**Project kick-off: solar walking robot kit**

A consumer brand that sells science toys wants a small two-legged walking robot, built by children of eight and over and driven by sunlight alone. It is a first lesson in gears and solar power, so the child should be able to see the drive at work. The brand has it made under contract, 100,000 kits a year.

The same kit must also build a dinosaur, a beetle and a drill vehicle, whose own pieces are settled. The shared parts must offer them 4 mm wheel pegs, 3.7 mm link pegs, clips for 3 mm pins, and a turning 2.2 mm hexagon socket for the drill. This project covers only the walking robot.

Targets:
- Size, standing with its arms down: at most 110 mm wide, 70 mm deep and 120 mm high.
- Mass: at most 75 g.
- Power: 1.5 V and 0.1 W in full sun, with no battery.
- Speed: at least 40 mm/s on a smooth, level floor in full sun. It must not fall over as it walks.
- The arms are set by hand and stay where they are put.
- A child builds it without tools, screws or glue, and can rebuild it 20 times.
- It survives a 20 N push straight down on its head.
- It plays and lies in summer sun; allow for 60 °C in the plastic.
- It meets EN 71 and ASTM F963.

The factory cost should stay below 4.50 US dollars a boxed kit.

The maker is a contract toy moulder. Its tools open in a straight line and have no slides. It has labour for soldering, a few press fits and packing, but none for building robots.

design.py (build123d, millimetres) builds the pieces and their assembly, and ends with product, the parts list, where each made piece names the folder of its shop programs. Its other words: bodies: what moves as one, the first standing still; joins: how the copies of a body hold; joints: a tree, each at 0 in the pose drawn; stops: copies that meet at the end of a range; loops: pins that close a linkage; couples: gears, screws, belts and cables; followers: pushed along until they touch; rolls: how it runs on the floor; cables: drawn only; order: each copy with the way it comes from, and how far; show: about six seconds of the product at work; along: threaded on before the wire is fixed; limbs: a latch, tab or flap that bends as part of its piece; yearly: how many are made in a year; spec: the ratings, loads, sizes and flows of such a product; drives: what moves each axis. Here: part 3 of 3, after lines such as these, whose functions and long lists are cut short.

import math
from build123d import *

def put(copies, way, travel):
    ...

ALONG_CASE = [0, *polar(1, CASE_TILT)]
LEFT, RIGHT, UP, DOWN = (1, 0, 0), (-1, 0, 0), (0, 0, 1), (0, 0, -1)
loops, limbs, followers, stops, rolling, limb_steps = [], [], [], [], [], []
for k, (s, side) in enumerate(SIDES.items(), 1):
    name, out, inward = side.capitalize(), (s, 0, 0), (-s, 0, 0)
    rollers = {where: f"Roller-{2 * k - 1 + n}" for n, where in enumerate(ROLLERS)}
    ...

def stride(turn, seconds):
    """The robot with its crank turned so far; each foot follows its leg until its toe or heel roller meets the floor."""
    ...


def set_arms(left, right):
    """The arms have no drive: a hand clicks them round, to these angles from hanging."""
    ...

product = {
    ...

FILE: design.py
    "order": [
        {"put": ["Left case-1"]},
        # the motor comes wired to the panel, so it is passed down through the helmet first
        {"group": "solar head", "steps": [{"put": ["Helmet-1"]}, put(["Foam strip-1", "Foam strip-2"], UP, 10), put("Solar panel-1", UP, 10)]},
        {"group": "motor", "steps": [{"put": ["Motor can-1", "Motor rotor-1"]}, put("Motor pinion-1", RIGHT, 8)]},
        put("@motor", RIGHT, 20),
        put(["Round shaft-1", "Round shaft-2"], RIGHT, 15),
        {"group": "long axle", "steps": [{"put": ["Long axle-1"]}, put("Axle gear-1", LEFT, 12)]},
        put("@long axle", RIGHT, 20),
        {"group": "short axle", "steps": [{"put": ["Short axle-1"]}, put("Axle gear-2", LEFT, 10)]},
        put("@short axle", RIGHT, 15),
        *[put(f"Compound gear-{k}", RIGHT, 20) for k in (3, 2, 1)],
        {"group": "drill shaft", "steps": [{"put": ["Round shaft-3"]}, put("Drill pinion-1", [-v for v in ALONG_CASE], 8), put("Coupling-1", ALONG_CASE, 8)]},
        put("@drill shaft", RIGHT, 20),
        put("Crown gear-1", RIGHT, 15),
        put("Right case-1", RIGHT, 20),
        put("Hub-1", LEFT, 10),
        put("Hub-2", RIGHT, 10),
        put("Left claw-1", LEFT, 20),
        put("Right claw-1", RIGHT, 20),
        put("Left face-1", LEFT, 20),
        put("Right face-1", RIGHT, 20),
        put("Cheek label-1", LEFT, 10),
        put("Cheek label-2", RIGHT, 10),
        put("@solar head", UP, 15),
        *limb_steps,
    ],
    "show": [set_arms(-36, 18), *[stride(-45 * k, 0.19) for k in range(1, 25)], set_arms(18, -36)],
    "spec": {"size": [95, None, 105], "grams": 57, "volts": 1.5, "watts": 0.1},
}
